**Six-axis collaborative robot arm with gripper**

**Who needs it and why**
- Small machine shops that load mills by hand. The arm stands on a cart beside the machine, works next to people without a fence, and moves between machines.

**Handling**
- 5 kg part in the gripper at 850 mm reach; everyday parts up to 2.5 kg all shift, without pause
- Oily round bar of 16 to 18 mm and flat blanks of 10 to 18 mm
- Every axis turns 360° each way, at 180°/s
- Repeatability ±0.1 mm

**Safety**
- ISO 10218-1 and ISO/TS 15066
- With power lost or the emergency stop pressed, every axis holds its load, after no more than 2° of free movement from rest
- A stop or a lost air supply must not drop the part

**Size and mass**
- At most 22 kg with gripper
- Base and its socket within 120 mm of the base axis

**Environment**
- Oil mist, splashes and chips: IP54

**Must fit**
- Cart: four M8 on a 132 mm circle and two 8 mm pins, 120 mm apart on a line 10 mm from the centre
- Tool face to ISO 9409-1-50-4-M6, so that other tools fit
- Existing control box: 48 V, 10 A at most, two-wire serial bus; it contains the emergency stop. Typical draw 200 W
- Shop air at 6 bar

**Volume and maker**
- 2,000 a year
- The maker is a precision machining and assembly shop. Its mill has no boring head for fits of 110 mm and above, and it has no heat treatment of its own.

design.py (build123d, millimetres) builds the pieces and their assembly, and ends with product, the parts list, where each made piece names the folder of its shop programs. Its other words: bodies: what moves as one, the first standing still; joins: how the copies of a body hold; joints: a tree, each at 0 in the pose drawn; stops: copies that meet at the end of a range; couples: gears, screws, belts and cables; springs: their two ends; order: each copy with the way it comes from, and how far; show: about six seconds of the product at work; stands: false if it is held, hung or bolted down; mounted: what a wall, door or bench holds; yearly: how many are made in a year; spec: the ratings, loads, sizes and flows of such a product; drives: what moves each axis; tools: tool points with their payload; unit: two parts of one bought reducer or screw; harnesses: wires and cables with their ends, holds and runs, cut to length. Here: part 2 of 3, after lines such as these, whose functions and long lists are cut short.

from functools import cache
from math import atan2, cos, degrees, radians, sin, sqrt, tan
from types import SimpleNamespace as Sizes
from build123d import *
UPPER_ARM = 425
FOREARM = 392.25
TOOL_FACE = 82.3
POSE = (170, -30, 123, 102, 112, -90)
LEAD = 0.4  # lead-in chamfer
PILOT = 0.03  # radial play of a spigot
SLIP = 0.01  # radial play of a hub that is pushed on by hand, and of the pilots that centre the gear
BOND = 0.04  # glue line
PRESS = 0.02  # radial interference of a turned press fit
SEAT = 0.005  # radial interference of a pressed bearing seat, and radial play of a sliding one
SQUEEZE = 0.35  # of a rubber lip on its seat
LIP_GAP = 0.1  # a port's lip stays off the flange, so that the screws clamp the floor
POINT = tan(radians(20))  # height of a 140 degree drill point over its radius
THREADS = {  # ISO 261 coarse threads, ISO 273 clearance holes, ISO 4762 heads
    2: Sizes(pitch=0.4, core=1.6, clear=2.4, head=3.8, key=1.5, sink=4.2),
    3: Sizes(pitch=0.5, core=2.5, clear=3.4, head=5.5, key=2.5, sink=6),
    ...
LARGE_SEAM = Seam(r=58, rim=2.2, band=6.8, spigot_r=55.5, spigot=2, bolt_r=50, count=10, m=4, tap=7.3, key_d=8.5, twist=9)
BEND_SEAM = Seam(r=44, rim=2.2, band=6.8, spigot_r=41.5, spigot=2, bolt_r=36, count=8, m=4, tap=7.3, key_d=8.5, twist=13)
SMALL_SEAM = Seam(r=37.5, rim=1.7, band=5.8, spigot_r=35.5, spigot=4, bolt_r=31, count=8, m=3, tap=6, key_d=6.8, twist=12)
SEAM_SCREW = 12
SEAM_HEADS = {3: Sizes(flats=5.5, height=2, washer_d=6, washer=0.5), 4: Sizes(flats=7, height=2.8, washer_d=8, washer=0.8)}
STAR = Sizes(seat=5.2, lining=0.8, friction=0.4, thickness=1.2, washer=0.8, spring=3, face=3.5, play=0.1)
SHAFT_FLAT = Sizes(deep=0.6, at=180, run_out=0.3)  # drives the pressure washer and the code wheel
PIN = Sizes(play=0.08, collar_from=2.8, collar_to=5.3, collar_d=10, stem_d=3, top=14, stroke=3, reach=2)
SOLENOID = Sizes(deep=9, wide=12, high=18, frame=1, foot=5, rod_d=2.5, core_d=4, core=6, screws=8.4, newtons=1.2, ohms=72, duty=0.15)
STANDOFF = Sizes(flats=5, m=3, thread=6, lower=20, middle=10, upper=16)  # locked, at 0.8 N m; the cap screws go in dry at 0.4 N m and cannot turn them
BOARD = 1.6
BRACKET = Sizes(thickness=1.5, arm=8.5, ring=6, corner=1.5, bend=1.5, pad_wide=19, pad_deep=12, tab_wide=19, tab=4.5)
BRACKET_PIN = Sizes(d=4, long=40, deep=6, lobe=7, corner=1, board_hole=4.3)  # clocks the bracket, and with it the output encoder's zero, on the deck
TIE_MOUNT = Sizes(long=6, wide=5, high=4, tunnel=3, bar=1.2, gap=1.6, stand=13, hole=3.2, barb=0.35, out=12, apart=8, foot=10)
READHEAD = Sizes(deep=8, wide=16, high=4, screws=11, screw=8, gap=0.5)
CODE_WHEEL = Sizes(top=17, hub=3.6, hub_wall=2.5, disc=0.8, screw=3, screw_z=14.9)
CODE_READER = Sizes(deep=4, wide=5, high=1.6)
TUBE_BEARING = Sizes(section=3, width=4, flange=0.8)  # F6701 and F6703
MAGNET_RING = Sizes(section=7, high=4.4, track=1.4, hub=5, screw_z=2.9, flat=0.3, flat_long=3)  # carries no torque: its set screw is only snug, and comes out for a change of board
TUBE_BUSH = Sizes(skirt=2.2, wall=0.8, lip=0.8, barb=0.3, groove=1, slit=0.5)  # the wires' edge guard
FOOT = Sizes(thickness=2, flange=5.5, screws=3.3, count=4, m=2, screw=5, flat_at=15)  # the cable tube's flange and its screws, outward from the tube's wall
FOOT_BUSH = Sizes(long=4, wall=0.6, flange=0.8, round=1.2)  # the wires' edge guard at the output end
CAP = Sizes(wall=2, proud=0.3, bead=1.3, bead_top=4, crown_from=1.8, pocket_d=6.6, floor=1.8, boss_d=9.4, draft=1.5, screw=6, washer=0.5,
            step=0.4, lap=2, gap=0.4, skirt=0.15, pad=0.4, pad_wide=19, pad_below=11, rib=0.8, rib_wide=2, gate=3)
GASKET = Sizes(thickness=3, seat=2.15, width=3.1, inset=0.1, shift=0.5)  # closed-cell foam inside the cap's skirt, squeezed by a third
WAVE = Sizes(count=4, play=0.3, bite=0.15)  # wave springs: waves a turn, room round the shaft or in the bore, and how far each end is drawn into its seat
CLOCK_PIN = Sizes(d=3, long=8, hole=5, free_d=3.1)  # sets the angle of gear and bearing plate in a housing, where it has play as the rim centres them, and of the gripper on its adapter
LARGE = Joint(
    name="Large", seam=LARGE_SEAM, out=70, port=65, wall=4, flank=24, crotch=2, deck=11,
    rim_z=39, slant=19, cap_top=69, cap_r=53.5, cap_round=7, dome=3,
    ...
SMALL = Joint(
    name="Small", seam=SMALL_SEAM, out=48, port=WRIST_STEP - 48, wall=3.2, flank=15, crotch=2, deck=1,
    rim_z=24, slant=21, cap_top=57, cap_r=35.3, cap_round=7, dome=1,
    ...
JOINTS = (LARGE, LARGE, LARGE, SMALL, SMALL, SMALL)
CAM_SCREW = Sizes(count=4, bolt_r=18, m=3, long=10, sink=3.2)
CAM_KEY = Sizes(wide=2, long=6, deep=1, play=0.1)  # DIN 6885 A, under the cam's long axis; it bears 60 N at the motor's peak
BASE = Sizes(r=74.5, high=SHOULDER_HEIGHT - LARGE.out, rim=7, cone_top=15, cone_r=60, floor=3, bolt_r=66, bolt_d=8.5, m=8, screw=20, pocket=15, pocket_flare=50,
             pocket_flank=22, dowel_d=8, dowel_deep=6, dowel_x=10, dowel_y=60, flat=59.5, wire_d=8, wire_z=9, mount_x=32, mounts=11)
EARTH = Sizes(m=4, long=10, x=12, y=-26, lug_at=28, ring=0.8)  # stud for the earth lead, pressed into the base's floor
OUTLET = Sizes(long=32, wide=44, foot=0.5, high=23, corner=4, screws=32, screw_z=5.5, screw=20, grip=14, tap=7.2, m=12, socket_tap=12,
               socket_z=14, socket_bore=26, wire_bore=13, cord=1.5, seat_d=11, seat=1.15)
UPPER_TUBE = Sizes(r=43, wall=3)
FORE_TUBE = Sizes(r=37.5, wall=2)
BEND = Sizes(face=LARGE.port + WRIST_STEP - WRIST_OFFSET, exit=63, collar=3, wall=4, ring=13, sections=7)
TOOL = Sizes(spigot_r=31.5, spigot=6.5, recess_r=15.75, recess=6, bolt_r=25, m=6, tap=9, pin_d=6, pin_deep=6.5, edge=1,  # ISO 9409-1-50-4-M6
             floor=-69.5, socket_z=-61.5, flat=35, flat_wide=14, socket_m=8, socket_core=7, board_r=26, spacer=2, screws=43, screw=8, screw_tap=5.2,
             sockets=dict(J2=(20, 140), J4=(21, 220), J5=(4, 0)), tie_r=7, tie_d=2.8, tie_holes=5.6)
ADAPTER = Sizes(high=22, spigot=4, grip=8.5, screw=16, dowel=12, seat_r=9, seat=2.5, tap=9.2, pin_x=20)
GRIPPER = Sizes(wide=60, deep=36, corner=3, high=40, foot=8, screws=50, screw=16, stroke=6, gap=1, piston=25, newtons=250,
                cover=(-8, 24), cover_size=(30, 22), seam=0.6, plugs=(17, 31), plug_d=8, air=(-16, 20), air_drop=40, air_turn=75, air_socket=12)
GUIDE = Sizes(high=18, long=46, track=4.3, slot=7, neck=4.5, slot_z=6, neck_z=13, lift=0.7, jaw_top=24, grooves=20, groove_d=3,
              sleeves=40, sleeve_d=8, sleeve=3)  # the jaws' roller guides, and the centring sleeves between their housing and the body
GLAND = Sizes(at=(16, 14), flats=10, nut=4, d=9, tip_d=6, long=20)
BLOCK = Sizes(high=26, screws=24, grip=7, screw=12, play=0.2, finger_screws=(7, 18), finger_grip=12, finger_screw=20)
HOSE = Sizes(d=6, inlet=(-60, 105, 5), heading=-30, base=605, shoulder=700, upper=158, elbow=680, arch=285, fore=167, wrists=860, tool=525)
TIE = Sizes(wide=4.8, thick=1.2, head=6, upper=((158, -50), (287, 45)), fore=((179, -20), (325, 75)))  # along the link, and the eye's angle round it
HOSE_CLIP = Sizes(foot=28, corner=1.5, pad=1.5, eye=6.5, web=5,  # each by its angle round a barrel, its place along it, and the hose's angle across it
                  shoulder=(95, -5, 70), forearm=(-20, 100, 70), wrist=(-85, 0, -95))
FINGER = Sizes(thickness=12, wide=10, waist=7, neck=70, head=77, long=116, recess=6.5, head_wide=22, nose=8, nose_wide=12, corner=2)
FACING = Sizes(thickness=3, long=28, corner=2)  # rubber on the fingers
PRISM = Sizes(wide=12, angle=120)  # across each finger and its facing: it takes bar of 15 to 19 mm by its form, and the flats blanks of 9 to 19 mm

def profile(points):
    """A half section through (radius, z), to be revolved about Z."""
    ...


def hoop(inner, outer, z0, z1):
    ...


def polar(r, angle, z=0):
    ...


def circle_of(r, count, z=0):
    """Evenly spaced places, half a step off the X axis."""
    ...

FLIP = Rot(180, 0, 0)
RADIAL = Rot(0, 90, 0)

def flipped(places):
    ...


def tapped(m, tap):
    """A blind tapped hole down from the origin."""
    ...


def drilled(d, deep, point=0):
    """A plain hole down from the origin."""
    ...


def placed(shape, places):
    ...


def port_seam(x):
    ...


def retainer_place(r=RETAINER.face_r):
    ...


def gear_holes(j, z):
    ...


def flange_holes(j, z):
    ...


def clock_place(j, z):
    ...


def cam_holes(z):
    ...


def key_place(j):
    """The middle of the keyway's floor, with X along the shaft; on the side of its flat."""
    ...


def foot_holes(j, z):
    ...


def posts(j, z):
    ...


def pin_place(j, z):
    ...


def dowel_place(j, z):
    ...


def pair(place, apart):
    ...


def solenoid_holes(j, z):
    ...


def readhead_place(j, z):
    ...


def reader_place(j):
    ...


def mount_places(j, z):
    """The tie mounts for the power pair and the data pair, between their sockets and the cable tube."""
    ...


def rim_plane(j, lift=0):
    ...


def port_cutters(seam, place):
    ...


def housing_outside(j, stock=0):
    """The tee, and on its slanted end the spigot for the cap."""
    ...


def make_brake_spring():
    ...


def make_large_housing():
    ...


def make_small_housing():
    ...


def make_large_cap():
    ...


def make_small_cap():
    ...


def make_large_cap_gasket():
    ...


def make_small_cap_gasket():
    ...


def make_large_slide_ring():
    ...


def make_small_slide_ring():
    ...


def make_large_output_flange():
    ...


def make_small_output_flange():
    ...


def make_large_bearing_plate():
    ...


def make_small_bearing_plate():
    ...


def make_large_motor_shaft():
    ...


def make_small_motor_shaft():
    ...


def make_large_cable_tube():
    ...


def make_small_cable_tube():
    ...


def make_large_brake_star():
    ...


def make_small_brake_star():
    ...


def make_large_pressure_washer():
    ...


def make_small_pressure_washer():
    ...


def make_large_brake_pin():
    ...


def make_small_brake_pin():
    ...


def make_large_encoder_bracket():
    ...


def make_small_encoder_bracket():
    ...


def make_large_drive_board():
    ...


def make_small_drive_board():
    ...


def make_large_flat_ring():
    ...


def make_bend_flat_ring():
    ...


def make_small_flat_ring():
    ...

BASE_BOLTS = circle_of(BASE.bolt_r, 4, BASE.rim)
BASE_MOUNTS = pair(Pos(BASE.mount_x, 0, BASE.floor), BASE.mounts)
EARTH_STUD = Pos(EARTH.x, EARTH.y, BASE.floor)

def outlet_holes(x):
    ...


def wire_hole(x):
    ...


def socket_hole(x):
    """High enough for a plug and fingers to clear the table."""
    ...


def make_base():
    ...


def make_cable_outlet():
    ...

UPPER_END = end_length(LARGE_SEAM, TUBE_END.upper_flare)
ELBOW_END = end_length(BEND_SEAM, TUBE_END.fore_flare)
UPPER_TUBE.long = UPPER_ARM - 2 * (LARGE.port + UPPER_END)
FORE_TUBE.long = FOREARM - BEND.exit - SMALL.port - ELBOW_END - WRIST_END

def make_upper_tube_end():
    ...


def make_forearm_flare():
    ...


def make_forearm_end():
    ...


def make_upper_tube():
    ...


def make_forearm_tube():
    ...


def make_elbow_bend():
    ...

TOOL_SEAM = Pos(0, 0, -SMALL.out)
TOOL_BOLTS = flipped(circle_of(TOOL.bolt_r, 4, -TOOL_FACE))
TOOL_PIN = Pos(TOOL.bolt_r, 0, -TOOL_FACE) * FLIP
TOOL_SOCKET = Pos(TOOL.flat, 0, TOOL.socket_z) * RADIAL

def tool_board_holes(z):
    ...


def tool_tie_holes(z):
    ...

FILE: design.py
def tool_flange_outline():
    seam, face, top, floor = SMALL_SEAM, -TOOL_FACE, -SMALL.out - LIP_GAP, SMALL.face
    return [(0, face + TOOL.recess), (TOOL.recess_r, face + TOOL.recess), (TOOL.recess_r, face + LEAD), (TOOL.recess_r + LEAD, face), (TOOL.spigot_r - TOOL.edge, face),
            (TOOL.spigot_r, face + TOOL.edge), (TOOL.spigot_r, face + TOOL.spigot), (seam.r - TOOL.edge, face + TOOL.spigot), (seam.r, face + TOOL.spigot + TOOL.edge), (seam.r, top),
            (seam.spigot_r + LEAD, top), (seam.spigot_r, top - LEAD), (seam.spigot_r, floor), (seam.bore_r, floor), (seam.bore_r, TOOL.floor), (0, TOOL.floor)]


def make_tool_flange():
    with BuildPart() as flange:
        revolve(profile(tool_flange_outline()), Axis.Z)
        add(port_cutters(SMALL_SEAM, TOOL_SEAM)[1:], mode=Mode.SUBTRACT)
        add(placed(tapped(TOOL.m, TOOL.tap), TOOL_BOLTS), mode=Mode.SUBTRACT)
        add(TOOL_PIN * drilled(TOOL.pin_d, TOOL.pin_deep + 0.5, POINT), mode=Mode.SUBTRACT)
        add(placed(tapped(2, TOOL.screw_tap), tool_board_holes(TOOL.floor)), mode=Mode.SUBTRACT)
        with BuildSketch(Plane(TOOL_SOCKET)):
            RectangleRounded(TOOL.flat_wide, TOOL.flat_wide, 3)
        extrude(amount=SMALL.r - TOOL.flat, mode=Mode.SUBTRACT)
        add(TOOL_SOCKET * drilled(TOOL.socket_m, TOOL.flat / 2), mode=Mode.SUBTRACT)
    return flange.part


def make_tool_board():
    with BuildPart() as board:
        with BuildSketch():
            Circle(TOOL.board_r)
        extrude(amount=BOARD)
        add(placed(drilled(2.2, BOARD), tool_board_holes(BOARD)), mode=Mode.SUBTRACT)
        add(placed(drilled(TOOL.tie_d, BOARD), tool_tie_holes(BOARD)), mode=Mode.SUBTRACT)
    return board.part


# ================================================================ gripper: +Z out of the tool face, jaws along X
ADAPTER_PIN = Pos(-TOOL.bolt_r, 0, 0) * FLIP
GRIPPER_PIN = Pos(ADAPTER.pin_x, 0, ADAPTER.high)
JAW = (GRIPPER.wide - GRIPPER.gap) / 2  # length of a jaw and of its block
JAW_X = (GRIPPER.gap + JAW) / 2
FINGER_X = -JAW / 2  # a finger's inner face, from the middle of its block
FACING_X = FINGER.long - FINGER.corner - FACING.long / 2  # along the finger
FACING_PLACE = Pos(FACING_X, FINGER.recess, FINGER.thickness / 2) * Rot(90, 0, 0)
PRISM.deep = PRISM.wide / 2 / tan(radians(PRISM.angle / 2))
AIR_INLET = Pos(GRIPPER.air[0], -GRIPPER.air_drop, GRIPPER.air[1]) * Rot(0, GRIPPER.air_turn, 0) * Pos(0, 0, -GRIPPER.air_socket)


def adapter_outline():
    r, pilot_r, top = TOOL.spigot_r, TOOL.recess_r - PILOT, ADAPTER.high
    return [(0, -ADAPTER.spigot), (pilot_r - LEAD, -ADAPTER.spigot), (pilot_r, LEAD - ADAPTER.spigot), (pilot_r, 0), (r - LEAD, 0), (r, LEAD), (r, top - TOOL.edge), (r - TOOL.edge, top),
            (ADAPTER.seat_r + LEAD, top), (ADAPTER.seat_r, top - LEAD), (ADAPTER.seat_r, top - ADAPTER.seat), (0, top - ADAPTER.seat)]


def gripper_holes(z):
    return pair(Pos(0, 0, z), GRIPPER.screws)


def on_gripper_top(x, z):
    """A place on the flat that carries the valve's cover and the cable gland."""
    return Pos(x, GRIPPER.deep / 2, z) * Rot(-90, 0, 0)


def block_holes(z):
    return pair(Pos(0, 0, z), BLOCK.screws)


def finger_holes(x):
    return [Pos(x, 0, z) * RADIAL for z in BLOCK.finger_screws]


def tang_holes():
    return [Pos(x, FINGER.wide, FINGER.thickness / 2) * Rot(-90, 0, 0) for x in BLOCK.finger_screws]


def make_gripper_adapter():
    bolts = circle_of(TOOL.bolt_r, 4, ADAPTER.high)
    with BuildPart() as adapter:
        revolve(profile(adapter_outline()), Axis.Z)
        add(placed(drilled(THREADS[TOOL.m].clear, ADAPTER.high), bolts), mode=Mode.SUBTRACT)
        add(placed(drilled(THREADS[TOOL.m].sink, ADAPTER.high - ADAPTER.grip), bolts), mode=Mode.SUBTRACT)
        add(ADAPTER_PIN * drilled(TOOL.pin_d, TOOL.pin_deep + 0.5, POINT), mode=Mode.SUBTRACT)
        add(placed(tapped(4, ADAPTER.tap), gripper_holes(ADAPTER.high)), mode=Mode.SUBTRACT)
        add(GRIPPER_PIN * drilled(CLOCK_PIN.d, CLOCK_PIN.hole, POINT), mode=Mode.SUBTRACT)
    return adapter.part


def block_sketch():
    with BuildSketch() as block:
        RectangleRounded(JAW, GRIPPER.deep, GRIPPER.corner)
    return block.sketch


def make_finger_block():
    with BuildPart() as block:
        extrude(block_sketch(), BLOCK.high)
        with Locations((FINGER_X, 0, 0)):
            Box(2 * FINGER.wide, FINGER.thickness + 2 * BLOCK.play, 2 * BLOCK.high, mode=Mode.SUBTRACT)
        add(placed(drilled(THREADS[4].clear, BLOCK.high), block_holes(BLOCK.high)), mode=Mode.SUBTRACT)
        add(placed(drilled(THREADS[4].sink, BLOCK.high - BLOCK.grip), block_holes(BLOCK.high)), mode=Mode.SUBTRACT)
        add(placed(drilled(THREADS[4].clear, JAW), finger_holes(JAW / 2)), mode=Mode.SUBTRACT)
        add(placed(drilled(THREADS[4].sink, JAW - FINGER.wide - BLOCK.finger_grip), finger_holes(JAW / 2)), mode=Mode.SUBTRACT)
    return block.part


def finger_sketch(stock=0):
    """Tang, tapered shank, and a head that is cranked outward to make room for the work; stock lies on the tang's back."""
    f, flank = FINGER, PRISM.wide / 2
    prism = [(FACING_X - flank, f.recess), (FACING_X, f.recess + PRISM.deep), (FACING_X + flank, f.recess)]
    inside = [(0, 0), (f.head + f.corner, 0), (f.head + f.corner + f.recess, f.recess), *prism, (f.long, f.recess)]
    root = BLOCK.high + f.corner
    back = [(0, f.wide + stock), (root - stock * (f.neck - root) / (f.wide - f.waist), f.wide + stock), (f.neck, f.waist), (f.head, f.head_wide), (f.long - f.nose, f.head_wide), (f.long, f.nose_wide)]
    with BuildSketch() as finger:
        Polygon(*inside, *back[::-1], align=None)
        fillet([v for v in finger.vertices() if v.X > f.neck - 1 and min(abs(v.X - x) for x, _ in prism) > 0.1], f.corner)
    return finger.sketch


def over_prism(lift=0):
    """All that lies over a gripping face, from the middle of its prism."""
    with BuildPart() as room:
        with BuildSketch(Plane.XZ):
            with Locations((0, lift)):
                half = [(PRISM.wide / 2, 0), (FACING.long, 0), (FACING.long, FACING.long)]
                Polygon((0, -PRISM.deep), *half, *[(-x, z) for x, z in half[::-1]], align=None)
        extrude(amount=FACING.long, both=True)
    return room.part


def make_finger():
    with BuildPart() as finger:
        extrude(finger_sketch(), FINGER.thickness)
        add(placed(drilled(4, FINGER.wide), tang_holes()), mode=Mode.SUBTRACT)
    return finger.part


def make_finger_facing():
    with BuildPart() as facing:
        with BuildSketch():
            RectangleRounded(FACING.long, FINGER.thickness, FACING.corner)
        extrude(amount=FINGER.thickness, both=True)
        add(over_prism(), mode=Mode.INTERSECT)
        add(over_prism(FACING.thickness), mode=Mode.SUBTRACT)
    return facing.part


# ================================================================ bought parts
def ring(inner, outer, z0, z1):
    with BuildPart() as part:
        revolve(hoop(inner, outer, z0, z1), Axis.Z)
    return part.part


def cap_screw(m, length):
    with BuildPart() as screw:
        head_r = THREADS[m].head / 2
        revolve(profile([(0, -length), (m / 2, -length), (m / 2, 0), (head_r, 0), (head_r, m), (0, m)]), Axis.Z)
        with BuildSketch(Plane.XY.offset(m)):
            RegularPolygon(THREADS[m].key / 2, 6, major_radius=False)
        extrude(amount=-0.55 * m, mode=Mode.SUBTRACT)
    return screw.part


def make_cap_screw():
    with BuildPart() as screw:  # ISO 7380 M3
        revolve(profile([(0, -CAP.screw), (1.5, -CAP.screw), (1.5, 0), (2.85, 0), (2.85, 0.25), (2.6, 0.66), (1.3, 1.65), (0, 1.65)]), Axis.Z)
        with BuildSketch(Plane.XY.offset(1.65)):
            RegularPolygon(1, 6, major_radius=False)
        extrude(amount=-1, mode=Mode.SUBTRACT)
    return screw.part


def seam_screw(m):
    head = SEAM_HEADS[m]
    with BuildPart() as screw:
        revolve(profile([(0, -SEAM_SCREW), (m / 2, -SEAM_SCREW), (m / 2, -head.washer), (head.washer_d / 2, -head.washer), (head.washer_d / 2, 0), (0, 0)]), Axis.Z)
        with BuildSketch():
            RegularPolygon(head.flats / 2, 6, major_radius=False, rotation=30)
        extrude(amount=head.height)
    return screw.part


def standoff(length):
    with BuildPart() as post:
        with BuildSketch():
            RegularPolygon(STANDOFF.flats / 2, 6, major_radius=False, rotation=30)
        extrude(amount=length)
        add(drilled(STANDOFF.m, STANDOFF.thread))
        add(Pos(0, 0, length) * drilled(STANDOFF.m, STANDOFF.thread), mode=Mode.SUBTRACT)
    return post.part


def dowel(d, long):
    with BuildPart() as pin:
        Cylinder(d / 2 + SEAT, long, align=(Align.CENTER, Align.CENTER, Align.MIN))  # m6
        chamfer(pin.edges().filter_by(GeomType.CIRCLE), d / 10)
    return pin.part


def make_earth_stud():
    with BuildPart() as stud:  # self-clinching; its head lies flush in the floor's underside
        Cylinder(EARTH.m / 2, EARTH.long, align=(Align.CENTER, Align.CENTER, Align.MIN))
        chamfer(stud.edges().sort_by(Axis.Z)[-1], LEAD)
    return stud.part


RUN = 0.04  # gap between the fixed and the moving part of a bought unit
ROLLER = 2.5
LIP_SEAL = 2.5


def raceway(j, gap):
    middle = j.race + 0.6 * j.race_w
    return [(j.race_r + gap, middle - ROLLER), (j.race_r + gap + ROLLER, middle), (j.race_r + gap, middle + ROLLER)]


def outer_race(j):
    r, seal = j.gear_r - SLIP, j.race + LIP_SEAL
    with BuildPart() as race:
        revolve(profile([(j.race_r + RUN, j.brim), (r, j.brim), (r, j.race), (j.race_r + LIP_SEAL, j.race), (j.race_r + LIP_SEAL, seal), (j.race_r + RUN, seal), *raceway(j, RUN)]), Axis.Z)
        add(placed(drilled(THREADS[j.m].clear, j.race_w), gear_holes(j, j.brim)), mode=Mode.SUBTRACT)
    return race.part


def inner_race(j):
    with BuildPart() as race:
        revolve(profile([(j.flex_r + 1, j.race), (j.race_r, j.race), *raceway(j, 0), (j.race_r, j.brim - 0.6), (j.flex_r + 1, j.brim - 0.6)]), Axis.Z)
        add(placed(drilled(j.m, j.spline_w), flipped(flange_holes(j, j.race))), mode=Mode.SUBTRACT)
    return race.part


def gear_seal(j):
    with BuildPart() as seal:
        r, back = j.race_r + LIP_SEAL, j.race + LIP_SEAL
        revolve(profile([(j.race_r + 0.5, j.race), (r, j.race), (r, back), (r - 0.7, back), (r - 0.7, j.race + 1), (j.race_r + 1, j.race + 1), (j.race_r + 0.5, back - 0.5), (j.race_r - SQUEEZE, back - 0.8)]), Axis.Z)
    return seal.part


def circular_spline(j):
    with BuildPart() as spline:
        revolve(hoop(j.flex_r + RUN, j.spline_r, j.spline, j.race), Axis.Z)
        add(placed(drilled(THREADS[j.m].clear, j.spline_w), flange_holes(j, j.race)), mode=Mode.SUBTRACT)
    return spline.part


def flexspline(j):
    r, inner, brim_r, mouth = j.gear_r - SLIP, j.flex_r - 0.7, j.race_r + 1, j.spline + 1.5
    with BuildPart() as hat:
        revolve(profile([(inner, mouth), (j.flex_r, mouth), (j.flex_r, j.race), (inner + 0.4, j.race + 1), (inner + 0.4, j.plate - 1), (brim_r, j.plate - 1), (brim_r, j.brim),
                         (r, j.brim), (r, j.plate), (brim_r, j.plate), (brim_r, j.plate - 0.6), (inner, j.plate - 0.6)]), Axis.Z)
        add(placed(drilled(THREADS[j.m].clear, j.brim_w), gear_holes(j, j.plate)), mode=Mode.SUBTRACT)
        add(clock_place(j, j.plate) * drilled(CLOCK_PIN.d + 2 * PILOT, j.brim_w), mode=Mode.SUBTRACT)
    return hat.part


def wave_generator(j):
    """The large one is screwed on from the output side;
    the small one is pressed over a key, and its hub is shut in between the shaft's collar and the front bearing."""
    with BuildPart() as cam:
        revolve(hoop(j.cam_seat_r, j.flex_r - 0.7 - RUN, j.cam, j.race), Axis.Z)
        chamfer(cam.edges().filter_by(GeomType.CIRCLE).group_by(SortBy.RADIUS)[-1], LEAD)
        if j is LARGE:
            add(placed(drilled(THREADS[CAM_SCREW.m].clear, j.cam_w), cam_holes(j.race)), mode=Mode.SUBTRACT)
            add(placed(drilled(THREADS[CAM_SCREW.m].sink, CAM_SCREW.sink), flipped(cam_holes(j.cam))), mode=Mode.SUBTRACT)
        else:
            revolve(hoop(j.cam_seat_r, j.collar_r, j.race, j.collar), Axis.Z)
            revolve(hoop(j.cam_seat_r, j.bearing.inner_r, j.front + j.bearing.width, j.cam), Axis.Z)
        chamfer(cam.edges().filter_by(GeomType.CIRCLE).filter_by(lambda edge: abs(edge.radius - j.cam_seat_r) < 0.01), LEAD)
        if j is SMALL:
            with Locations(key_place(j)):
                Box(2 * j.cam_w, CAM_KEY.wide + 2 * SLIP, CAM_KEY.wide + CAM_KEY.play, align=(Align.CENTER, Align.CENTER, Align.MIN), mode=Mode.SUBTRACT)
    return cam.part


def make_cam_key():
    with BuildPart() as key:
        with BuildSketch():
            SlotOverall(CAM_KEY.long, CAM_KEY.wide)
        extrude(amount=CAM_KEY.wide)
    return key.part


def ball_track(r, width):
    return [(r, 0.3 * width), (r + 0.8, 0.4 * width), (r + 0.8, 0.6 * width), (r, 0.7 * width)]


def bearing_inner(bore_r, r, width):
    with BuildPart() as inner:
        revolve(profile([(bore_r + 0.3, 0), (r, 0), *ball_track(r, width), (r, width), (bore_r + 0.3, width), (bore_r, width - 0.3), (bore_r, 0.3)]), Axis.Z)
    return inner.part


def bearing_outer(inner_r, r, width, flange=0):
    with BuildPart() as outer:
        edge = [(r, width - flange), (r + flange, width - flange), (r + flange, width)] if flange else [(r, width - 0.3), (r - 0.3, width)]
        revolve(profile([(inner_r + RUN, 0), (r - 0.3, 0), (r, 0.3), *edge, (inner_r + RUN, width), *ball_track(inner_r + RUN, width)[::-1]]), Axis.Z)
    return outer.part


def stator(j):
    """Bonded on a mandrel that turns its leads to the drive board's notch."""
    r, top, inner, outer = j.stator_r - BOND, j.stack + j.stack_w, j.gap_r + 1, j.stator_r - 2
    with BuildPart() as wound:
        revolve(hoop(j.gap_r, r, j.stack, top), Axis.Z)
        revolve(hoop(inner, outer, j.stack - j.winding, top + j.winding), Axis.Z)
        ends = wound.edges().filter_by(GeomType.CIRCLE).group_by(Axis.Z)
        chamfer(ends[0] + ends[-1], 1)
    return wound.part


def rotor(j):
    with BuildPart() as magnets:
        revolve(hoop(j.shaft_r, j.shaft_r + STAR.face, j.stack, j.deck + STAR.seat), Axis.Z)
        chamfer(magnets.edges().filter_by(GeomType.CIRCLE).group_by(SortBy.RADIUS)[0], 0.2)
        revolve(hoop(j.shaft_r + 2, j.gap_r - 0.5, j.stack, j.stack + j.stack_w), Axis.Z)
    return magnets.part


def wave_spring(inner, spring, room):
    high, heights = (room + 2 * WAVE.bite) / spring.turns, (1, 0, -1, -1, 0, 1) * (WAVE.count // 2) + (1,)
    sections = [Plane(polar(inner + spring.wide / 2, 180 * k / (len(heights) - 1), z * (high - spring.strip) / 2) * Rot(90, 0, 0)) for k, z in enumerate(heights)]
    with BuildPart() as half:
        with BuildSketch(*sections):
            Rectangle(spring.wide, spring.strip)
        loft(ruled=True)
    with BuildPart() as stack:
        add([polar(0, side + k * 180 / WAVE.count, (k + 0.5) * high - WAVE.bite) * half.part for k in range(spring.turns) for side in (0, 180)])
    return stack.part


def clutch_spring(j):
    return wave_spring(j.shaft_r + WAVE.play, j.clutch, STAR.spring)


def preload_spring(j):
    return wave_spring(j.bearing.r - WAVE.play - j.preload.wide, j.preload, j.preload_room)


def lining(j):
    return ring(j.shaft_r + STAR.play, j.shaft_r + STAR.face, 0, STAR.lining)


def circlip(j):
    with BuildPart() as clip:  # DIN 471
        with BuildSketch():
            Circle(j.shaft_r + 2.8)
            Circle(j.shaft_r - j.clip_deep, mode=Mode.SUBTRACT)
            with Locations((j.shaft_r, 0)):
                Rectangle(j.shaft_r, 2, mode=Mode.SUBTRACT)
        extrude(amount=j.clip_w)
    return clip.part


def wheel_screw_place(j):
    return polar(j.flat_r + CODE_WHEEL.screw, SHAFT_FLAT.at, j.deck + CODE_WHEEL.screw_z) * RADIAL


def code_wheel(j):
    """It seats on the shaft's end, which sets the reading gap."""
    top = j.deck + CODE_WHEEL.top
    with BuildPart() as wheel:
        revolve(hoop(j.shaft_r - BOND + SLIP, j.shaft_r + CODE_WHEEL.hub_wall, top - CODE_WHEEL.hub, top), Axis.Z)
        revolve(hoop(j.shaft_bore_r, j.wheel_r, j.shaft_top, top), Axis.Z)
        add(wheel_screw_place(j) * Pos(0, 0, 1) * drilled(2, CODE_WHEEL.screw + 1), mode=Mode.SUBTRACT)
    return wheel.part


def make_code_reader():
    with BuildPart() as reader:
        Box(CODE_READER.deep, CODE_READER.wide, CODE_READER.high, align=(Align.CENTER, Align.CENTER, Align.MAX))
    return reader.part


def ring_screw_place(j, z=0):
    return Pos(j.tube_r - MAGNET_RING.flat + MAGNET_RING.hub, 0, z + MAGNET_RING.screw_z) * RADIAL


def magnet_ring(j):
    with BuildPart() as magnet:
        revolve(hoop(j.tube_r, j.tube_r + 0.9, 0, 1), Axis.Z)
        revolve(hoop(j.tube_r, j.tube_r + MAGNET_RING.section, LEAD, MAGNET_RING.track), Axis.Z)
        revolve(hoop(j.tube_r, j.tube_r + MAGNET_RING.hub, LEAD, MAGNET_RING.high), Axis.Z)
        add(ring_screw_place(j) * Pos(0, 0, 1) * drilled(2, MAGNET_RING.hub + 2), mode=Mode.SUBTRACT)
    return magnet.part


def set_screw(length):
    with BuildPart() as screw:  # ISO 4026 M2
        revolve(profile([(0, -length), (0.75, -length), (1, 0.25 - length), (1, 0), (0, 0)]), Axis.Z)
        with BuildSketch():
            RegularPolygon(0.45, 6, major_radius=False)
        extrude(amount=-1.2, mode=Mode.SUBTRACT)
    return screw.part


def nut(m, flats):
    with BuildPart() as hexagon:  # ISO 4032
        with BuildSketch():
            RegularPolygon(flats / 2, 6, major_radius=False)
            Circle(m / 2, mode=Mode.SUBTRACT)
        extrude(amount=0.8 * m)
    return hexagon.part


def tube_bush(j):
    b, r = TUBE_BUSH, j.tube_r
    catch, top = b.groove - 0.05, b.skirt + b.lip
    with BuildPart() as bush:
        revolve(profile([(r, 0), (r + b.wall, 0), (r + b.wall, top), (j.tube_bore_r, top), (j.tube_bore_r, b.skirt), (r, b.skirt), (r, catch), (r - b.barb, catch), (r - b.barb, 2 * b.barb)]), Axis.Z)
        fillet(bush.edges().group_by(Axis.Z)[-1], b.lip - 0.1)
        with Locations((r, 0, 0)):
            Box(r, b.slit, 3 * top, mode=Mode.SUBTRACT)
    return bush.part


def foot_bush(j):
    b, r = FOOT_BUSH, j.tube_bore_r
    with BuildPart() as bush:
        revolve(profile([(r - b.wall, -b.flange), (j.tube_r + 1, -b.flange), (j.tube_r + 1, 0), (r + PRESS, 0), (r + PRESS, b.long - LEAD), (r - b.wall / 3, b.long), (r - b.wall, b.long)]), Axis.Z)
        fillet(bush.edges().group_by(Axis.Z)[0].sort_by(SortBy.RADIUS)[0], b.round)
    return bush.part


def tie_saddle(top):
    """A bar along X with a tunnel under it for a cable tie."""
    m = TIE_MOUNT
    with BuildPart() as saddle:
        with Locations((0, 0, top)):
            Box(m.long, m.wide, m.high, align=(Align.CENTER, Align.CENTER, Align.MAX))
        with Locations((0, 0, top - m.bar)):
            Box(m.tunnel, m.wide, m.gap, align=(Align.CENTER, Align.CENTER, Align.MAX), mode=Mode.SUBTRACT)
    return saddle.part


def make_standoff_tie_mount():
    m, r, catch = TIE_MOUNT, TIE_MOUNT.hole / 2 - PILOT, -BRACKET.thickness - 0.05
    with BuildPart() as mount:
        revolve(profile([(0, catch - 2.5), (r - m.barb, catch - 2.5), (r + m.barb, catch), (r, catch), (r, 0), (m.long / 2, 0), (m.long / 2, 0.8), (r, 0.8), (r, m.stand - m.high), (0, m.stand - m.high)]), Axis.Z)
        Box(m.hole - 2, m.long, -catch + 2.5, align=(Align.CENTER, Align.CENTER, Align.MAX), mode=Mode.SUBTRACT)
        add(tie_saddle(m.stand))
    return mount.part


def make_floor_tie_mount():
    m = TIE_MOUNT
    with BuildPart() as mount:
        Box(m.foot, m.foot, m.high - m.bar - m.gap, align=(Align.CENTER, Align.CENTER, Align.MIN))
        add(tie_saddle(m.high))
    return mount.part


def make_readhead():
    with BuildPart() as head:
        with BuildSketch():
            RectangleRounded(READHEAD.deep, READHEAD.wide, 1)
        extrude(amount=READHEAD.high)
        add(placed(drilled(2.2, READHEAD.high), pair(Pos(0, 0, READHEAD.high), READHEAD.screws)), mode=Mode.SUBTRACT)
    return head.part


def solenoid_bore():
    rod_r, core_r, top = SOLENOID.rod_d / 2 + RUN, SOLENOID.core_d / 2 + RUN, SOLENOID.foot + SOLENOID.core + PIN.stroke
    return profile([(0, 0), (rod_r, 0), (rod_r, SOLENOID.foot), (core_r, SOLENOID.foot), (core_r, top), (rod_r, top), (rod_r, SOLENOID.high), (0, SOLENOID.high)])


def solenoid_window():
    with BuildSketch(Plane.XY.offset(SOLENOID.foot)) as window:
        Rectangle(SOLENOID.deep, SOLENOID.wide - 2 * SOLENOID.frame)
    return window.sketch


def make_solenoid_frame():
    with BuildPart() as frame:
        Box(SOLENOID.deep, SOLENOID.wide, SOLENOID.high, align=(Align.CENTER, Align.CENTER, Align.MIN))
        extrude(solenoid_window(), SOLENOID.high - SOLENOID.foot - SOLENOID.frame, mode=Mode.SUBTRACT)
        revolve(solenoid_bore(), Axis.Z, mode=Mode.SUBTRACT)
        add(placed(drilled(2, SOLENOID.foot), flipped(pair(Pos(), SOLENOID.screws))), mode=Mode.SUBTRACT)
    return frame.part


def make_solenoid_coil():
    with BuildPart() as coil:
        extrude(solenoid_window(), SOLENOID.high - SOLENOID.foot - SOLENOID.frame)
        revolve(solenoid_bore(), Axis.Z, mode=Mode.SUBTRACT)
    return coil.part


def make_solenoid_plunger():
    with BuildPart() as plunger:
        revolve(hoop(0, SOLENOID.rod_d / 2, PIN.top - STANDOFF.lower - BOARD, SOLENOID.high + 2), Axis.Z)
        revolve(hoop(0, SOLENOID.core_d / 2, SOLENOID.foot, SOLENOID.foot + SOLENOID.core), Axis.Z)
    return plunger.part


BASE_SOCKET = Sizes(m=OUTLET.m, rear=9, flats=15, nut=4, nose_d=12, nose=11)  # IEC 61076-2-111 M12 power, L-coded
TOOL_PLUG = Sizes(m=TOOL.socket_m, rear=6, flats=10, nut=2.5, nose_d=8, nose=8, body_d=10, long=20, elbow=14)  # IEC 61076-2-104 M8


def make_outlet_o_ring():
    with BuildPart() as o_ring:
        Torus((BASE.wire_d + OUTLET.cord) / 2, OUTLET.cord / 2)
    return o_ring.part


def panel_socket(s):
    with BuildPart() as socket:
        with BuildSketch():
            RegularPolygon(s.flats / 2, 6, major_radius=False, rotation=30)
        extrude(amount=s.nut)
        add(drilled(s.m, s.rear))
        revolve(hoop(s.nose_d / 2 - 1, s.nose_d / 2, s.nut, s.nut + s.nose), Axis.Z)
    return socket.part


def make_tool_plug():
    s = TOOL_PLUG
    with BuildPart() as plug:
        revolve(hoop(0, s.body_d / 2, 0, s.long), Axis.Z)
        fillet(plug.edges().sort_by(Axis.Z)[-1], 2)
        with BuildSketch(Plane((0, 0, s.long - s.body_d / 2 - 1), z_dir=(0, 1, 0))):
            Circle(s.body_d / 2 - 1.5)
        extrude(amount=s.elbow, taper=3)
        add(FLIP * drilled(s.nose_d, s.nose - 1), mode=Mode.SUBTRACT)
    return plug.part


def jaw_guide(gap):
    """The T section of a jaw's roller guide, across the stroke; the two guides lie side by side, each nearly as long as their housing."""
    g = GUIDE
    foot, neck = g.slot / 2 - gap, g.neck / 2 - gap
    half = [(foot, g.slot_z + gap), (foot, g.neck_z - gap), (neck, g.neck_z - gap), (neck, g.high)]
    with BuildSketch(Plane.YZ) as guide:
        Polygon(*[(g.track + y, z) for y, z in half], *[(g.track - y, z) for y, z in half[::-1]], align=None)
    return guide.sketch


def guide_sleeves(z):
    return [polar(GUIDE.sleeves / 2, side, z) for side in (0, 180)]


@cache
def sunk_head(d):
    """What to cut from a face to leave a flush screw head with its hexagon socket."""
    with BuildPart() as cutter:
        with BuildSketch():
            Circle(d / 2 + GRIPPER.seam)
            Circle(d / 2, mode=Mode.SUBTRACT)
            RegularPolygon(d / 4, 6, major_radius=False)
        extrude(amount=-d / 4)
    return cutter.part


def make_gripper_body():
    """Cylinders and valve in a round body with four flats, on a flange; the valve's cover, the cylinders' plugs and the long push-in elbow."""
    g, cover = GRIPPER, on_gripper_top(*GRIPPER.cover)
    with BuildPart() as body:
        with BuildSketch():
            Circle(TOOL.spigot_r)
            Rectangle(g.wide, g.deep, mode=Mode.INTERSECT)
        extrude(amount=g.high)
        revolve(profile([(0, 0), (TOOL.spigot_r - LEAD, 0), (TOOL.spigot_r, LEAD), (TOOL.spigot_r, g.foot), (0, g.foot)]), Axis.Z)
        add(drilled(2 * (ADAPTER.seat_r - PILOT), ADAPTER.seat - 0.5))
        add(Pos(ADAPTER.pin_x, 0, 0) * FLIP * drilled(CLOCK_PIN.d + 2 * SLIP, CLOCK_PIN.hole), mode=Mode.SUBTRACT)
        add(placed(drilled(THREADS[4].clear, g.foot), gripper_holes(g.foot)), mode=Mode.SUBTRACT)
        add(placed(drilled(GUIDE.sleeve_d, GUIDE.sleeve + 0.5), guide_sleeves(g.high)), mode=Mode.SUBTRACT)
        with BuildSketch(Plane(cover)):
            RectangleRounded(*g.cover_size, g.corner)
            offset(amount=-g.seam, mode=Mode.SUBTRACT)
        extrude(amount=-g.seam, mode=Mode.SUBTRACT)
        corners = GridLocations(*(side - 8 for side in g.cover_size), 2, 2).local_locations
        add(placed(sunk_head(THREADS[2].head), [cover * corner for corner in corners]), mode=Mode.SUBTRACT)
        add(placed(sunk_head(g.plug_d), [polar(g.wide / 2, side, z) * RADIAL for side in (0, 180) for z in g.plugs]), mode=Mode.SUBTRACT)
        with BuildSketch(Plane.XZ.offset(g.deep / 2)):
            with Locations(g.air):
                Circle(4.5)
        extrude(amount=g.air_drop - g.deep / 2)
        add(AIR_INLET * FLIP * drilled(11, g.air_socket + 5.5))
    return body.part


def make_gripper_gland():
    with BuildPart() as gland:
        with BuildSketch():
            RegularPolygon(GLAND.flats / 2, 6, major_radius=False)
        extrude(amount=GLAND.nut)
        revolve(profile([(0, 0), (GLAND.d / 2, 0), (GLAND.d / 2, GLAND.long / 2), (GLAND.tip_d / 2, GLAND.long), (0, GLAND.long)]), Axis.Z)
    return gland.part

def make_gripper_guide():
    """The hard-anodised housing of wedge and guides, with grooves for the jaw sensor."""
    g = GUIDE
    with BuildPart() as housing:
        with BuildSketch():
            RectangleRounded(GRIPPER.wide, GRIPPER.deep, GRIPPER.corner)
            with GridLocations(g.grooves, GRIPPER.deep - g.groove_d + 1, 2, 2):
                Circle(g.groove_d / 2, mode=Mode.SUBTRACT)
        extrude(amount=g.high)
        add(placed(drilled(g.sleeve_d - 2 * SLIP, g.sleeve), guide_sleeves(0)))
        for side in (0, 180):
            extrude(polar(0, side) * jaw_guide(0), (g.long + GRIPPER.stroke) / 2, both=True, mode=Mode.SUBTRACT)
    return housing.part


def make_gripper_jaw():
    g = GUIDE
    with BuildPart() as jaw:
        extrude(Pos(-JAW_X - GRIPPER.stroke / 2, 0, 0) * jaw_guide(RUN), g.long / 2, both=True)
        with Locations((-JAW / 2, g.track, g.high)):
            Box((g.long - GRIPPER.stroke - GRIPPER.gap) / 2, g.neck - 2 * RUN, 2 * g.lift, align=(Align.MIN, Align.CENTER, Align.CENTER))
        extrude(Pos(0, 0, g.high + g.lift) * block_sketch(), g.jaw_top - g.high - g.lift)
        add(placed(drilled(4, g.jaw_top - g.high), block_holes(g.jaw_top)), mode=Mode.SUBTRACT)
    return jaw.part


def eye_r(tube):
    return tube.r + TIE.thick + HOSE.d / 2


def hose_tie(tube):
    """One loop round the tube, one round the hose, and the head beside the hose."""
    with BuildPart() as tie:
        with BuildSketch():
            Circle(tube.r + TIE.thick)
            with Locations((tube.r + TIE.thick, HOSE.d)):
                RectangleRounded(TIE.head, TIE.head, 1)
            with Locations((eye_r(tube), 0)):
                Circle(HOSE.d / 2 + TIE.thick - 0.1)
                Circle(HOSE.d / 2, mode=Mode.SUBTRACT)
            Circle(tube.r, mode=Mode.SUBTRACT)
        extrude(amount=TIE.wide / 2, both=True)
    return tie.part


def hose_clip(barrel, r, place):
    """An eye along X on an adhesive foam saddle, which lies square to the barrel under it and takes its shape."""
    c, under = HOSE_CLIP, on_barrel(Pos(), r, *place).inverse() * barrel
    with BuildPart() as clip:
        with BuildSketch():
            RectangleRounded(c.foot, c.foot, c.corner, rotation=-place[-1])
        extrude(amount=c.foot / 4, both=True)
        add(Pos(0, 0, c.pad) * under, mode=Mode.INTERSECT)
        with BuildSketch(Plane.YZ):
            with Locations((0, c.eye)):
                Circle(HOSE.d / 2 + TIE.thick)
                Rectangle(c.web, c.eye, align=(Align.CENTER, Align.MAX))
                Circle(HOSE.d / 2, mode=Mode.SUBTRACT)
        extrude(amount=TIE.wide / 2, both=True)
        add(under, mode=Mode.SUBTRACT)
    return clip.part


def turn(angle):
    return Rot(0, 0, angle)


def flange_on(seam_frame, j):
    """The frame of an output flange that is screwed to this seam."""
    return seam_frame * Pos(0, 0, j.out)


def housing_on(seam_frame, j):
    """The frame of a housing whose port is screwed to this seam."""
    return seam_frame * port_seam(j.port).inverse()


def round_tube(link, x, angle):
    """A frame on a link's tube: Z along it, X outward at this angle."""
    return link * Pos(x, 0, 0) * Rot(angle, 0, 0) * RADIAL


def on_barrel(frame, r, angle, z, skew):
    """A frame on a barrel about the frame's Z: Z outward, X skewed from the barrel's axis."""
    return frame * polar(r, angle, z) * RADIAL * turn(skew)


STAND = Pos(0, 0, BASE.screw - BASE.rim)  # the face of the cart's top; the mounting screws reach down into it
BASE_AT = STAND * turn(-90)
BASE_SEAM_AT = BASE_AT * Pos(0, 0, BASE.high)
OUT_1 = flange_on(BASE_SEAM_AT, LARGE)
CASE_1 = OUT_1 * turn(180 + POSE[0])
OUT_2 = flange_on(CASE_1 * port_seam(LARGE.port), LARGE)
CASE_2 = OUT_2 * turn(POSE[1])
CASE_3 = CASE_2 * Pos(UPPER_ARM, 0, 0) * turn(180)
OUT_3 = CASE_3 * turn(180 + POSE[2])
BEND_AT = OUT_3 * Pos(0, 0, -LARGE.out - BEND.face)
CASE_4 = BEND_AT * Pos(FOREARM, 0, 0) * Rot(0, 180, 0)
OUT_4 = CASE_4 * turn(180 + POSE[3])
CASE_5 = housing_on(OUT_4 * TOOL_SEAM, SMALL)
OUT_5 = CASE_5 * turn(180 + POSE[4])
CASE_6 = housing_on(OUT_5 * TOOL_SEAM, SMALL)
OUT_6 = CASE_6 * turn(POSE[5])
CASES = (CASE_1, CASE_2, CASE_3, CASE_4, CASE_5, CASE_6)
OUTS = (OUT_1, OUT_2, OUT_3, OUT_4, OUT_5, OUT_6)
TUBES = [out * turn(FOOT.flat_at + k * 360 / FOOT.count) for out, k in zip(OUTS, (1, 1, 2, 0, 0, 0))]  # each screwed on so that a key reaches the magnet ring's set screw
ADAPTER_AT = OUT_6 * Pos(0, 0, -TOOL_FACE) * Rot(0, 180, 0)
GRIPPER_AT = ADAPTER_AT * Pos(0, 0, ADAPTER.high)
GLAND_AT = GRIPPER_AT * on_gripper_top(*GLAND.at)
GUIDE_AT = GRIPPER_AT * Pos(0, 0, GRIPPER.high)
JAWS_AT = [GUIDE_AT * polar(JAW_X, angle) for angle in (0, 180)]
BLOCKS_AT = [jaw * Pos(0, 0, GUIDE.jaw_top) for jaw in JAWS_AT]
FINGERS_AT = [block * Plane((FINGER_X, -FINGER.thickness / 2, 0), x_dir=(0, 0, 1), z_dir=(0, 1, 0)).location for block in BLOCKS_AT]
PLUG_AT = OUT_6 * TOOL_SOCKET * Pos(0, 0, TOOL_PLUG.nut + 1)
LINKS = ("pedestal", "shoulder link", "upper arm", "forearm", "wrist 1 link", "wrist 2 link", "tool link")
SEAMS = (  # kind, frame, link
    (LARGE_SEAM, BASE_SEAM_AT, 0),
    (LARGE_SEAM, CASE_1 * port_seam(LARGE.port), 1),
    (LARGE_SEAM, CASE_2 * port_seam(LARGE.port), 2),
    (LARGE_SEAM, CASE_3 * port_seam(LARGE.port), 2),
    (LARGE_SEAM, BEND_AT * Pos(0, 0, BEND.face), 3),
    (BEND_SEAM, BEND_AT * port_seam(BEND.exit), 3),
    (SMALL_SEAM, CASE_4 * port_seam(SMALL.port), 3),
    (SMALL_SEAM, CASE_5 * port_seam(SMALL.port), 4),
    (SMALL_SEAM, CASE_6 * port_seam(SMALL.port), 5),
    (SMALL_SEAM, OUT_6 * TOOL_SEAM, 6),
)
SEAM_AT = [frame for _, frame, _ in SEAMS]
UPPER_TIES, FORE_TIES = ([round_tube(link, *place) for place in places] for link, places in ((CASE_2, TIE.upper), (BEND_AT, TIE.fore)))
SHOULDER_CLIP_AT = on_barrel(CASE_1, LARGE.r, *HOSE_CLIP.shoulder)
FOREARM_CLIP_AT = on_barrel(BEND_AT * port_seam(0), FORE_TUBE.r, *HOSE_CLIP.forearm)
WRIST_CLIP_AT = on_barrel(CASE_6, SMALL.r, *HOSE_CLIP.wrist)
TIES = (("Upper hose tie-1", UPPER_TUBE, UPPER_TIES[0]), ("Upper hose tie-2", UPPER_TUBE, UPPER_TIES[1]),
        ("Forearm hose tie-1", FORE_TUBE, FORE_TIES[0]), ("Wrist hose tie-1", FORE_TUBE, FORE_TIES[1]))
CLIPS = (("Shoulder hose clip-1", "Large housing-1", SHOULDER_CLIP_AT), ("Forearm hose clip-1", "Forearm tube-1", FOREARM_CLIP_AT), ("Wrist hose clip-1", "Small housing-3", WRIST_CLIP_AT))


def in_case(size, piece, *places):
    """Copies of a piece in each housing of that size."""
    return [frame * place * piece for frame, j in zip(CASES, JOINTS) if j is size for place in places or [Pos()]]


def on_output(size, piece, *places, frames=OUTS):
    """Copies of a piece on each output of that size."""
    return [frame * place * piece for frame, j in zip(frames, JOINTS) if j is size for place in places or [Pos()]]


def in_all(piece, places, frames=CASES):
    """Copies of a piece that both sizes of joint share."""
    return [frame * place * piece for frame, j in zip(frames, JOINTS) for place in places(j)]


def seam_screws(m):
    screw = seam_screw(m)
    return [frame * place * screw for seam, frame, _ in SEAMS if seam.m == m for place in circle_of(seam.bolt_r, seam.count, seam.bearing_face + SEAM_HEADS[m].washer)]


def on_seams(kind, piece, place):
    return [frame * place * piece for seam, frame, _ in SEAMS if seam is kind]


def lifted(*heights):
    return [Pos(0, 0, z) for z in heights]


def solenoid_place(j):
    return [pin_place(j, j.board + BOARD)]


if __name__ == "__main__":
    tube_end_piece, screw_m2, screw_m4, clock_pin = make_upper_tube_end(), cap_screw(2, 6), cap_screw(4, OUTLET.screw), dowel(CLOCK_PIN.d, CLOCK_PIN.long)
    assembly = Compound(children=[
        BASE_AT * make_base(),  # Base-1
        *placed(cap_screw(BASE.m, BASE.screw), [BASE_AT * place for place in BASE_BOLTS]),  # Base screw
        BASE_AT * Pos(BASE.flat, 0, 0) * make_cable_outlet(),  # Cable outlet-1
        BASE_AT * wire_hole(BASE.flat + OUTLET.seat / 2) * make_outlet_o_ring(),  # Outlet O-ring-1
        *placed(screw_m4, [BASE_AT * place for place in outlet_holes(BASE.flat + OUTLET.grip)]),  # Outlet screw
        BASE_AT * socket_hole(BASE.flat + OUTLET.long) * panel_socket(BASE_SOCKET),  # Base connector-1
        BASE_AT * EARTH_STUD * Pos(0, 0, -BASE.floor) * make_earth_stud(),  # Earth stud-1
        BASE_AT * EARTH_STUD * Pos(0, 0, EARTH.ring) * nut(EARTH.m, 7),  # Earth nut-1
        *placed(make_floor_tie_mount(), [BASE_AT * place for place in BASE_MOUNTS]),  # Floor tie mount
        *in_case(LARGE, make_large_housing()),  # Large housing
        *in_case(LARGE, make_large_cap()),  # Large cap
        *in_case(LARGE, make_large_cap_gasket(), rim_plane(LARGE).location * Pos(GASKET.shift, 0)),  # Large cap gasket
        *in_case(LARGE, make_large_slide_ring()),  # Large slide ring
        *in_case(LARGE, outer_race(LARGE)),  # Large outer race
        *in_case(LARGE, gear_seal(LARGE)),  # Large gear seal
        *in_case(LARGE, flexspline(LARGE)),  # Large flexspline
        *in_case(LARGE, wave_generator(LARGE)),  # Large wave generator
        *in_case(LARGE, cap_screw(LARGE.m, LARGE.gear_screw), *flipped(gear_holes(LARGE, LARGE.race))),  # Large gear screw
        *in_case(LARGE, make_large_bearing_plate()),  # Large bearing plate
        *in_case(LARGE, make_large_motor_shaft()),  # Large motor shaft
        *in_case(LARGE, cap_screw(CAM_SCREW.m, CAM_SCREW.long), *flipped(cam_holes(LARGE.cam + CAM_SCREW.sink))),  # Large cam screw
        *in_case(LARGE, bearing_inner(LARGE.bearing.bore_r, LARGE.bearing.inner_r, LARGE.bearing.width), *lifted(LARGE.front, LARGE.rear)),  # Large bearing inner ring
        *in_case(LARGE, bearing_outer(LARGE.bearing.inner_r, LARGE.bearing.r, LARGE.bearing.width), *lifted(LARGE.front, LARGE.rear)),  # Large bearing outer ring
        *in_case(LARGE, preload_spring(LARGE), *lifted(LARGE.shoulder - LARGE.plate_lip)),  # Large preload spring
        *in_case(LARGE, stator(LARGE)),  # Large stator
        *in_case(LARGE, rotor(LARGE)),  # Large rotor
        *in_case(LARGE, lining(LARGE), *lifted(LARGE.star - STAR.lining, LARGE.star + STAR.thickness)),  # Large friction lining
        *in_case(LARGE, make_large_brake_star(), *lifted(LARGE.star)),  # Large brake star
        *in_case(LARGE, make_large_pressure_washer(), *lifted(LARGE.washer)),  # Large pressure washer
        *in_case(LARGE, clutch_spring(LARGE), *lifted(LARGE.clip - STAR.spring)),  # Large clutch spring
        *in_case(LARGE, circlip(LARGE), *lifted(LARGE.clip)),  # Large circlip
        *in_case(LARGE, code_wheel(LARGE)),  # Large code wheel
        *in_case(LARGE, make_large_brake_pin(), pin_place(LARGE, LARGE.deck)),  # Large brake pin
        *in_case(LARGE, make_large_drive_board(), *lifted(LARGE.board)),  # Large drive board
        *in_case(LARGE, make_large_encoder_bracket(), *lifted(LARGE.bracket)),  # Large encoder bracket
        *in_case(LARGE, bearing_outer(LARGE.tube_r + 1, LARGE.tube_r + TUBE_BEARING.section, TUBE_BEARING.width, TUBE_BEARING.flange), *lifted(LARGE.magnet - TUBE_BEARING.width)),  # Large tube bearing outer ring
        *on_output(LARGE, bearing_inner(LARGE.tube_r, LARGE.tube_r + 1, TUBE_BEARING.width), *lifted(LARGE.magnet - TUBE_BEARING.width)),  # Large tube bearing inner ring
        *on_output(LARGE, inner_race(LARGE)),  # Large inner race
        *on_output(LARGE, circular_spline(LARGE)),  # Large circular spline
        *on_output(LARGE, make_large_output_flange()),  # Large output flange
        *on_output(LARGE, cap_screw(LARGE.m, LARGE.flange_screw), *flipped(flange_holes(LARGE, LARGE.face + LARGE.flange_sink))),  # Large flange screw
        *on_output(LARGE, make_large_cable_tube(), frames=TUBES),  # Large cable tube
        *on_output(LARGE, magnet_ring(LARGE), *lifted(LARGE.magnet), frames=TUBES),  # Large magnet ring
        *on_output(LARGE, tube_bush(LARGE), *lifted(LARGE.bush)),  # Large tube bush
        *on_output(LARGE, foot_bush(LARGE), *lifted(LARGE.tube_foot)),  # Large foot bush
        *in_case(SMALL, make_small_housing()),  # Small housing
        *in_case(SMALL, make_small_cap()),  # Small cap
        *in_case(SMALL, make_small_cap_gasket(), rim_plane(SMALL).location * Pos(GASKET.shift, 0)),  # Small cap gasket
        *in_case(SMALL, make_small_slide_ring()),  # Small slide ring
        *in_case(SMALL, outer_race(SMALL)),  # Small outer race
        *in_case(SMALL, gear_seal(SMALL)),  # Small gear seal
        *in_case(SMALL, flexspline(SMALL)),  # Small flexspline
        *in_case(SMALL, wave_generator(SMALL)),  # Small wave generator
        *in_case(SMALL, cap_screw(SMALL.m, SMALL.gear_screw), *flipped(gear_holes(SMALL, SMALL.race))),  # Small gear screw
        *in_case(SMALL, make_small_bearing_plate()),  # Small bearing plate
        *in_case(SMALL, make_small_motor_shaft()),  # Small motor shaft
        *in_case(SMALL, make_cam_key(), key_place(SMALL)),  # Small cam key
        *in_case(SMALL, bearing_inner(SMALL.bearing.bore_r, SMALL.bearing.inner_r, SMALL.bearing.width), *lifted(SMALL.front, SMALL.rear)),  # Small bearing inner ring
        *in_case(SMALL, bearing_outer(SMALL.bearing.inner_r, SMALL.bearing.r, SMALL.bearing.width), *lifted(SMALL.front, SMALL.rear)),  # Small bearing outer ring
        *in_case(SMALL, preload_spring(SMALL), *lifted(SMALL.shoulder - SMALL.plate_lip)),  # Small preload spring
        *in_case(SMALL, stator(SMALL)),  # Small stator
        *in_case(SMALL, rotor(SMALL)),  # Small rotor
        *in_case(SMALL, lining(SMALL), *lifted(SMALL.star - STAR.lining, SMALL.star + STAR.thickness)),  # Small friction lining
        *in_case(SMALL, make_small_brake_star(), *lifted(SMALL.star)),  # Small brake star
        *in_case(SMALL, make_small_pressure_washer(), *lifted(SMALL.washer)),  # Small pressure washer
        *in_case(SMALL, clutch_spring(SMALL), *lifted(SMALL.clip - STAR.spring)),  # Small clutch spring
        *in_case(SMALL, circlip(SMALL), *lifted(SMALL.clip)),  # Small circlip
        *in_case(SMALL, code_wheel(SMALL)),  # Small code wheel
        *in_case(SMALL, make_small_brake_pin(), pin_place(SMALL, SMALL.deck)),  # Small brake pin
        *in_case(SMALL, make_small_drive_board(), *lifted(SMALL.board)),  # Small drive board
        *in_case(SMALL, make_small_encoder_bracket(), *lifted(SMALL.bracket)),  # Small encoder bracket
        *in_case(SMALL, bearing_outer(SMALL.tube_r + 1, SMALL.tube_r + TUBE_BEARING.section, TUBE_BEARING.width, TUBE_BEARING.flange), *lifted(SMALL.magnet - TUBE_BEARING.width)),  # Small tube bearing outer ring
        *on_output(SMALL, bearing_inner(SMALL.tube_r, SMALL.tube_r + 1, TUBE_BEARING.width), *lifted(SMALL.magnet - TUBE_BEARING.width)),  # Small tube bearing inner ring
        *on_output(SMALL, inner_race(SMALL)),  # Small inner race
        *on_output(SMALL, circular_spline(SMALL)),  # Small circular spline
        *on_output(SMALL, make_small_output_flange()),  # Small output flange
        *on_output(SMALL, cap_screw(SMALL.m, SMALL.flange_screw), *flipped(flange_holes(SMALL, SMALL.face + SMALL.flange_sink))),  # Small flange screw
        *on_output(SMALL, make_small_cable_tube(), frames=TUBES),  # Small cable tube
        *on_output(SMALL, magnet_ring(SMALL), *lifted(SMALL.magnet), frames=TUBES),  # Small magnet ring
        *on_output(SMALL, tube_bush(SMALL), *lifted(SMALL.bush)),  # Small tube bush
        *on_output(SMALL, foot_bush(SMALL), *lifted(SMALL.tube_foot)),  # Small foot bush
        *in_all(clock_pin, lambda j: [clock_place(j, j.brim + 0.2)]),  # Gear pin
        *in_all(set_screw(CODE_WHEEL.screw), lambda j: [wheel_screw_place(j)]),  # Wheel set screw
        *in_all(set_screw(MAGNET_RING.hub), lambda j: [ring_screw_place(j, j.magnet)], TUBES),  # Ring set screw
        *in_all(cap_screw(FOOT.m, FOOT.screw), lambda j: flipped(foot_holes(j, j.tube_foot)), OUTS),  # Tube screw
        *in_all(dowel(BRACKET_PIN.d, BRACKET_PIN.long), lambda j: [dowel_place(j, j.deck - BRACKET_PIN.deep)]),  # Bracket pin
        *in_all(make_standoff_tie_mount(), lambda j: mount_places(j, j.bracket_top)),  # Standoff tie mount
        *in_all(make_brake_spring(), lambda j: [pin_place(j, j.deck)]),  # Brake spring
        *in_all(make_solenoid_frame(), solenoid_place),  # Solenoid frame
        *in_all(make_solenoid_coil(), solenoid_place),  # Solenoid coil
        *in_all(make_solenoid_plunger(), solenoid_place),  # Solenoid plunger
        *in_all(screw_m2, lambda j: flipped(solenoid_holes(j, j.board))),  # Solenoid screw
        *in_all(make_code_reader(), lambda j: [reader_place(j)]),  # Code reader
        *in_all(make_readhead(), lambda j: [readhead_place(j, j.bracket_top)]),  # Readhead
        *in_all(cap_screw(2, READHEAD.screw), lambda j: pair(readhead_place(j, j.bracket_top + READHEAD.high), READHEAD.screws)),  # Readhead screw
        *in_all(nut(2, 4), lambda j: flipped(pair(readhead_place(j, j.bracket), READHEAD.screws))),  # Readhead nut
        *in_all(standoff(STANDOFF.lower), lambda j: posts(j, j.deck)),  # Lower standoff
        *in_all(standoff(STANDOFF.middle), lambda j: posts(j, j.board + BOARD)),  # Middle standoff
        *in_all(standoff(STANDOFF.upper), lambda j: posts(j, j.bracket_top)),  # Upper standoff
        *in_all(ring(1.55, 3, 0, CAP.washer), lambda j: posts(j, j.boss + CAP.floor)),  # Cap washer
        *in_all(make_cap_screw(), lambda j: posts(j, j.boss + CAP.floor + CAP.washer)),  # Cap screw
        *seam_screws(4),  # Large seam screw
        *seam_screws(3),  # Small seam screw
        *on_seams(SMALL_SEAM, screw_m2, retainer_place()),  # Retaining screw
        *on_seams(LARGE_SEAM, make_large_flat_ring(), Pos(0, 0, LARGE_SEAM.rim)),  # Large flat ring
        *on_seams(BEND_SEAM, make_bend_flat_ring(), Pos(0, 0, BEND_SEAM.rim)),  # Bend flat ring
        *on_seams(SMALL_SEAM, make_small_flat_ring(), Pos(0, 0, SMALL_SEAM.rim)),  # Small flat ring
        SEAM_AT[2] * tube_end_piece,  # Upper tube end-1
        SEAM_AT[3] * tube_end_piece,  # Upper tube end-2
        SEAM_AT[2] * Pos(0, 0, UPPER_END) * make_upper_tube(),  # Upper tube-1
        BEND_AT * make_elbow_bend(),  # Elbow bend-1
        SEAM_AT[5] * make_forearm_flare(),  # Forearm flare-1
        SEAM_AT[5] * Pos(0, 0, ELBOW_END) * make_forearm_tube(),  # Forearm tube-1
        SEAM_AT[6] * make_forearm_end(),  # Forearm end-1
        *placed(hose_tie(UPPER_TUBE), UPPER_TIES),  # Upper hose tie
        FORE_TIES[0] * hose_tie(FORE_TUBE),  # Forearm hose tie-1
        FORE_TIES[1] * hose_tie(FORE_TUBE),  # Wrist hose tie-1
        SHOULDER_CLIP_AT * hose_clip(housing_outside(LARGE), LARGE.r, HOSE_CLIP.shoulder),  # Shoulder hose clip-1
        FOREARM_CLIP_AT * hose_clip(ring(0, FORE_TUBE.r, 0, FOREARM), FORE_TUBE.r, HOSE_CLIP.forearm),  # Forearm hose clip-1
        WRIST_CLIP_AT * hose_clip(housing_outside(SMALL), SMALL.r, HOSE_CLIP.wrist),  # Wrist hose clip-1
        OUT_6 * make_tool_flange(),  # Tool flange-1
        OUT_6 * TOOL_SOCKET * panel_socket(TOOL_PLUG),  # Tool connector-1
        OUT_6 * Pos(0, 0, TOOL.floor + TOOL.spacer) * make_tool_board(),  # Tool board-1
        *placed(ring(1.1, 2, 0, TOOL.spacer), [OUT_6 * place for place in tool_board_holes(TOOL.floor)]),  # Tool board spacer
        *placed(cap_screw(2, TOOL.screw), [OUT_6 * place for place in tool_board_holes(TOOL.floor + TOOL.spacer + BOARD)]),  # Tool board screw
        PLUG_AT * make_tool_plug(),  # Tool plug-1
        ADAPTER_AT * make_gripper_adapter(),  # Gripper adapter-1
        ADAPTER_AT * ADAPTER_PIN * Pos(0, 0, -ADAPTER.dowel / 2) * dowel(TOOL.pin_d, ADAPTER.dowel),  # Dowel-1
        ADAPTER_AT * GRIPPER_PIN * Pos(0, 0, -CLOCK_PIN.long / 2) * clock_pin,  # Gripper pin-1
        *placed(cap_screw(TOOL.m, ADAPTER.screw), [ADAPTER_AT * place for place in circle_of(TOOL.bolt_r, 4, ADAPTER.grip)]),  # Adapter screw
        GRIPPER_AT * make_gripper_body(),  # Gripper body-1
        GLAND_AT * make_gripper_gland(),  # Gripper gland-1
        GUIDE_AT * make_gripper_guide(),  # Gripper guide-1
        *placed(cap_screw(4, GRIPPER.screw), [GRIPPER_AT * place for place in gripper_holes(GRIPPER.foot)]),  # Gripper screw
        *placed(make_gripper_jaw(), JAWS_AT),  # Gripper jaw
        *placed(make_finger_block(), BLOCKS_AT),  # Finger block
        *placed(cap_screw(4, BLOCK.screw), [block * place for block in BLOCKS_AT for place in block_holes(BLOCK.grip)]),  # Block screw
        *placed(make_finger(), FINGERS_AT),  # Finger
        *placed(make_finger_facing(), [finger * FACING_PLACE for finger in FINGERS_AT]),  # Finger facing
        *placed(cap_screw(4, BLOCK.finger_screw), [block * place for block in BLOCKS_AT for place in finger_holes(FINGER_X + FINGER.wide + BLOCK.finger_grip)]),  # Finger screw
    ])


# ================================================================ the product
GREY, BLUE, BRIGHT = "#77756f paint", "#a3c6de plastic", "aluminium"
WROUGHT, CAST = "aluminium 6061-T6", "aluminium A356"


def made(name, material, finish):
    return {name: {"folder": name.lower().replace(" ", "_"), "material": material, "finish": finish}}


def bought(name, what, finish=None, material=None, grams=None, **more):
    told = {"finish": finish, "material": material, "grams": grams, **more}
    return {name: {"bought": what, **{word: value for word, value in told.items() if value is not None}}}


def point(frame, x=0, y=0, z=0):
    return [round(c, 4) for c in (frame * Pos(x, y, z)).position]


def way(frame, x=0, y=0, z=0):
    return [round(c, 7) for c in (frame * Pos(x, y, z)).position - frame.position]


def threads(m, length, places, male=False, pitch=None):
    return [{"male": male, "d": m, "pitch": pitch or THREADS[m].pitch, "from": point(place), "to": point(place, z=-length)} for place in places]


def wave_spring_piece(name, spring, fits, room, grams):
    what = f"crest-to-crest wave spring {fits}, {spring.turns} turns {spring.wide} x {spring.strip}, free {spring.free}, {spring.newtons} N at {room}"
    return bought(name, what, "blackened steel", "spring steel", grams, flexible=True)
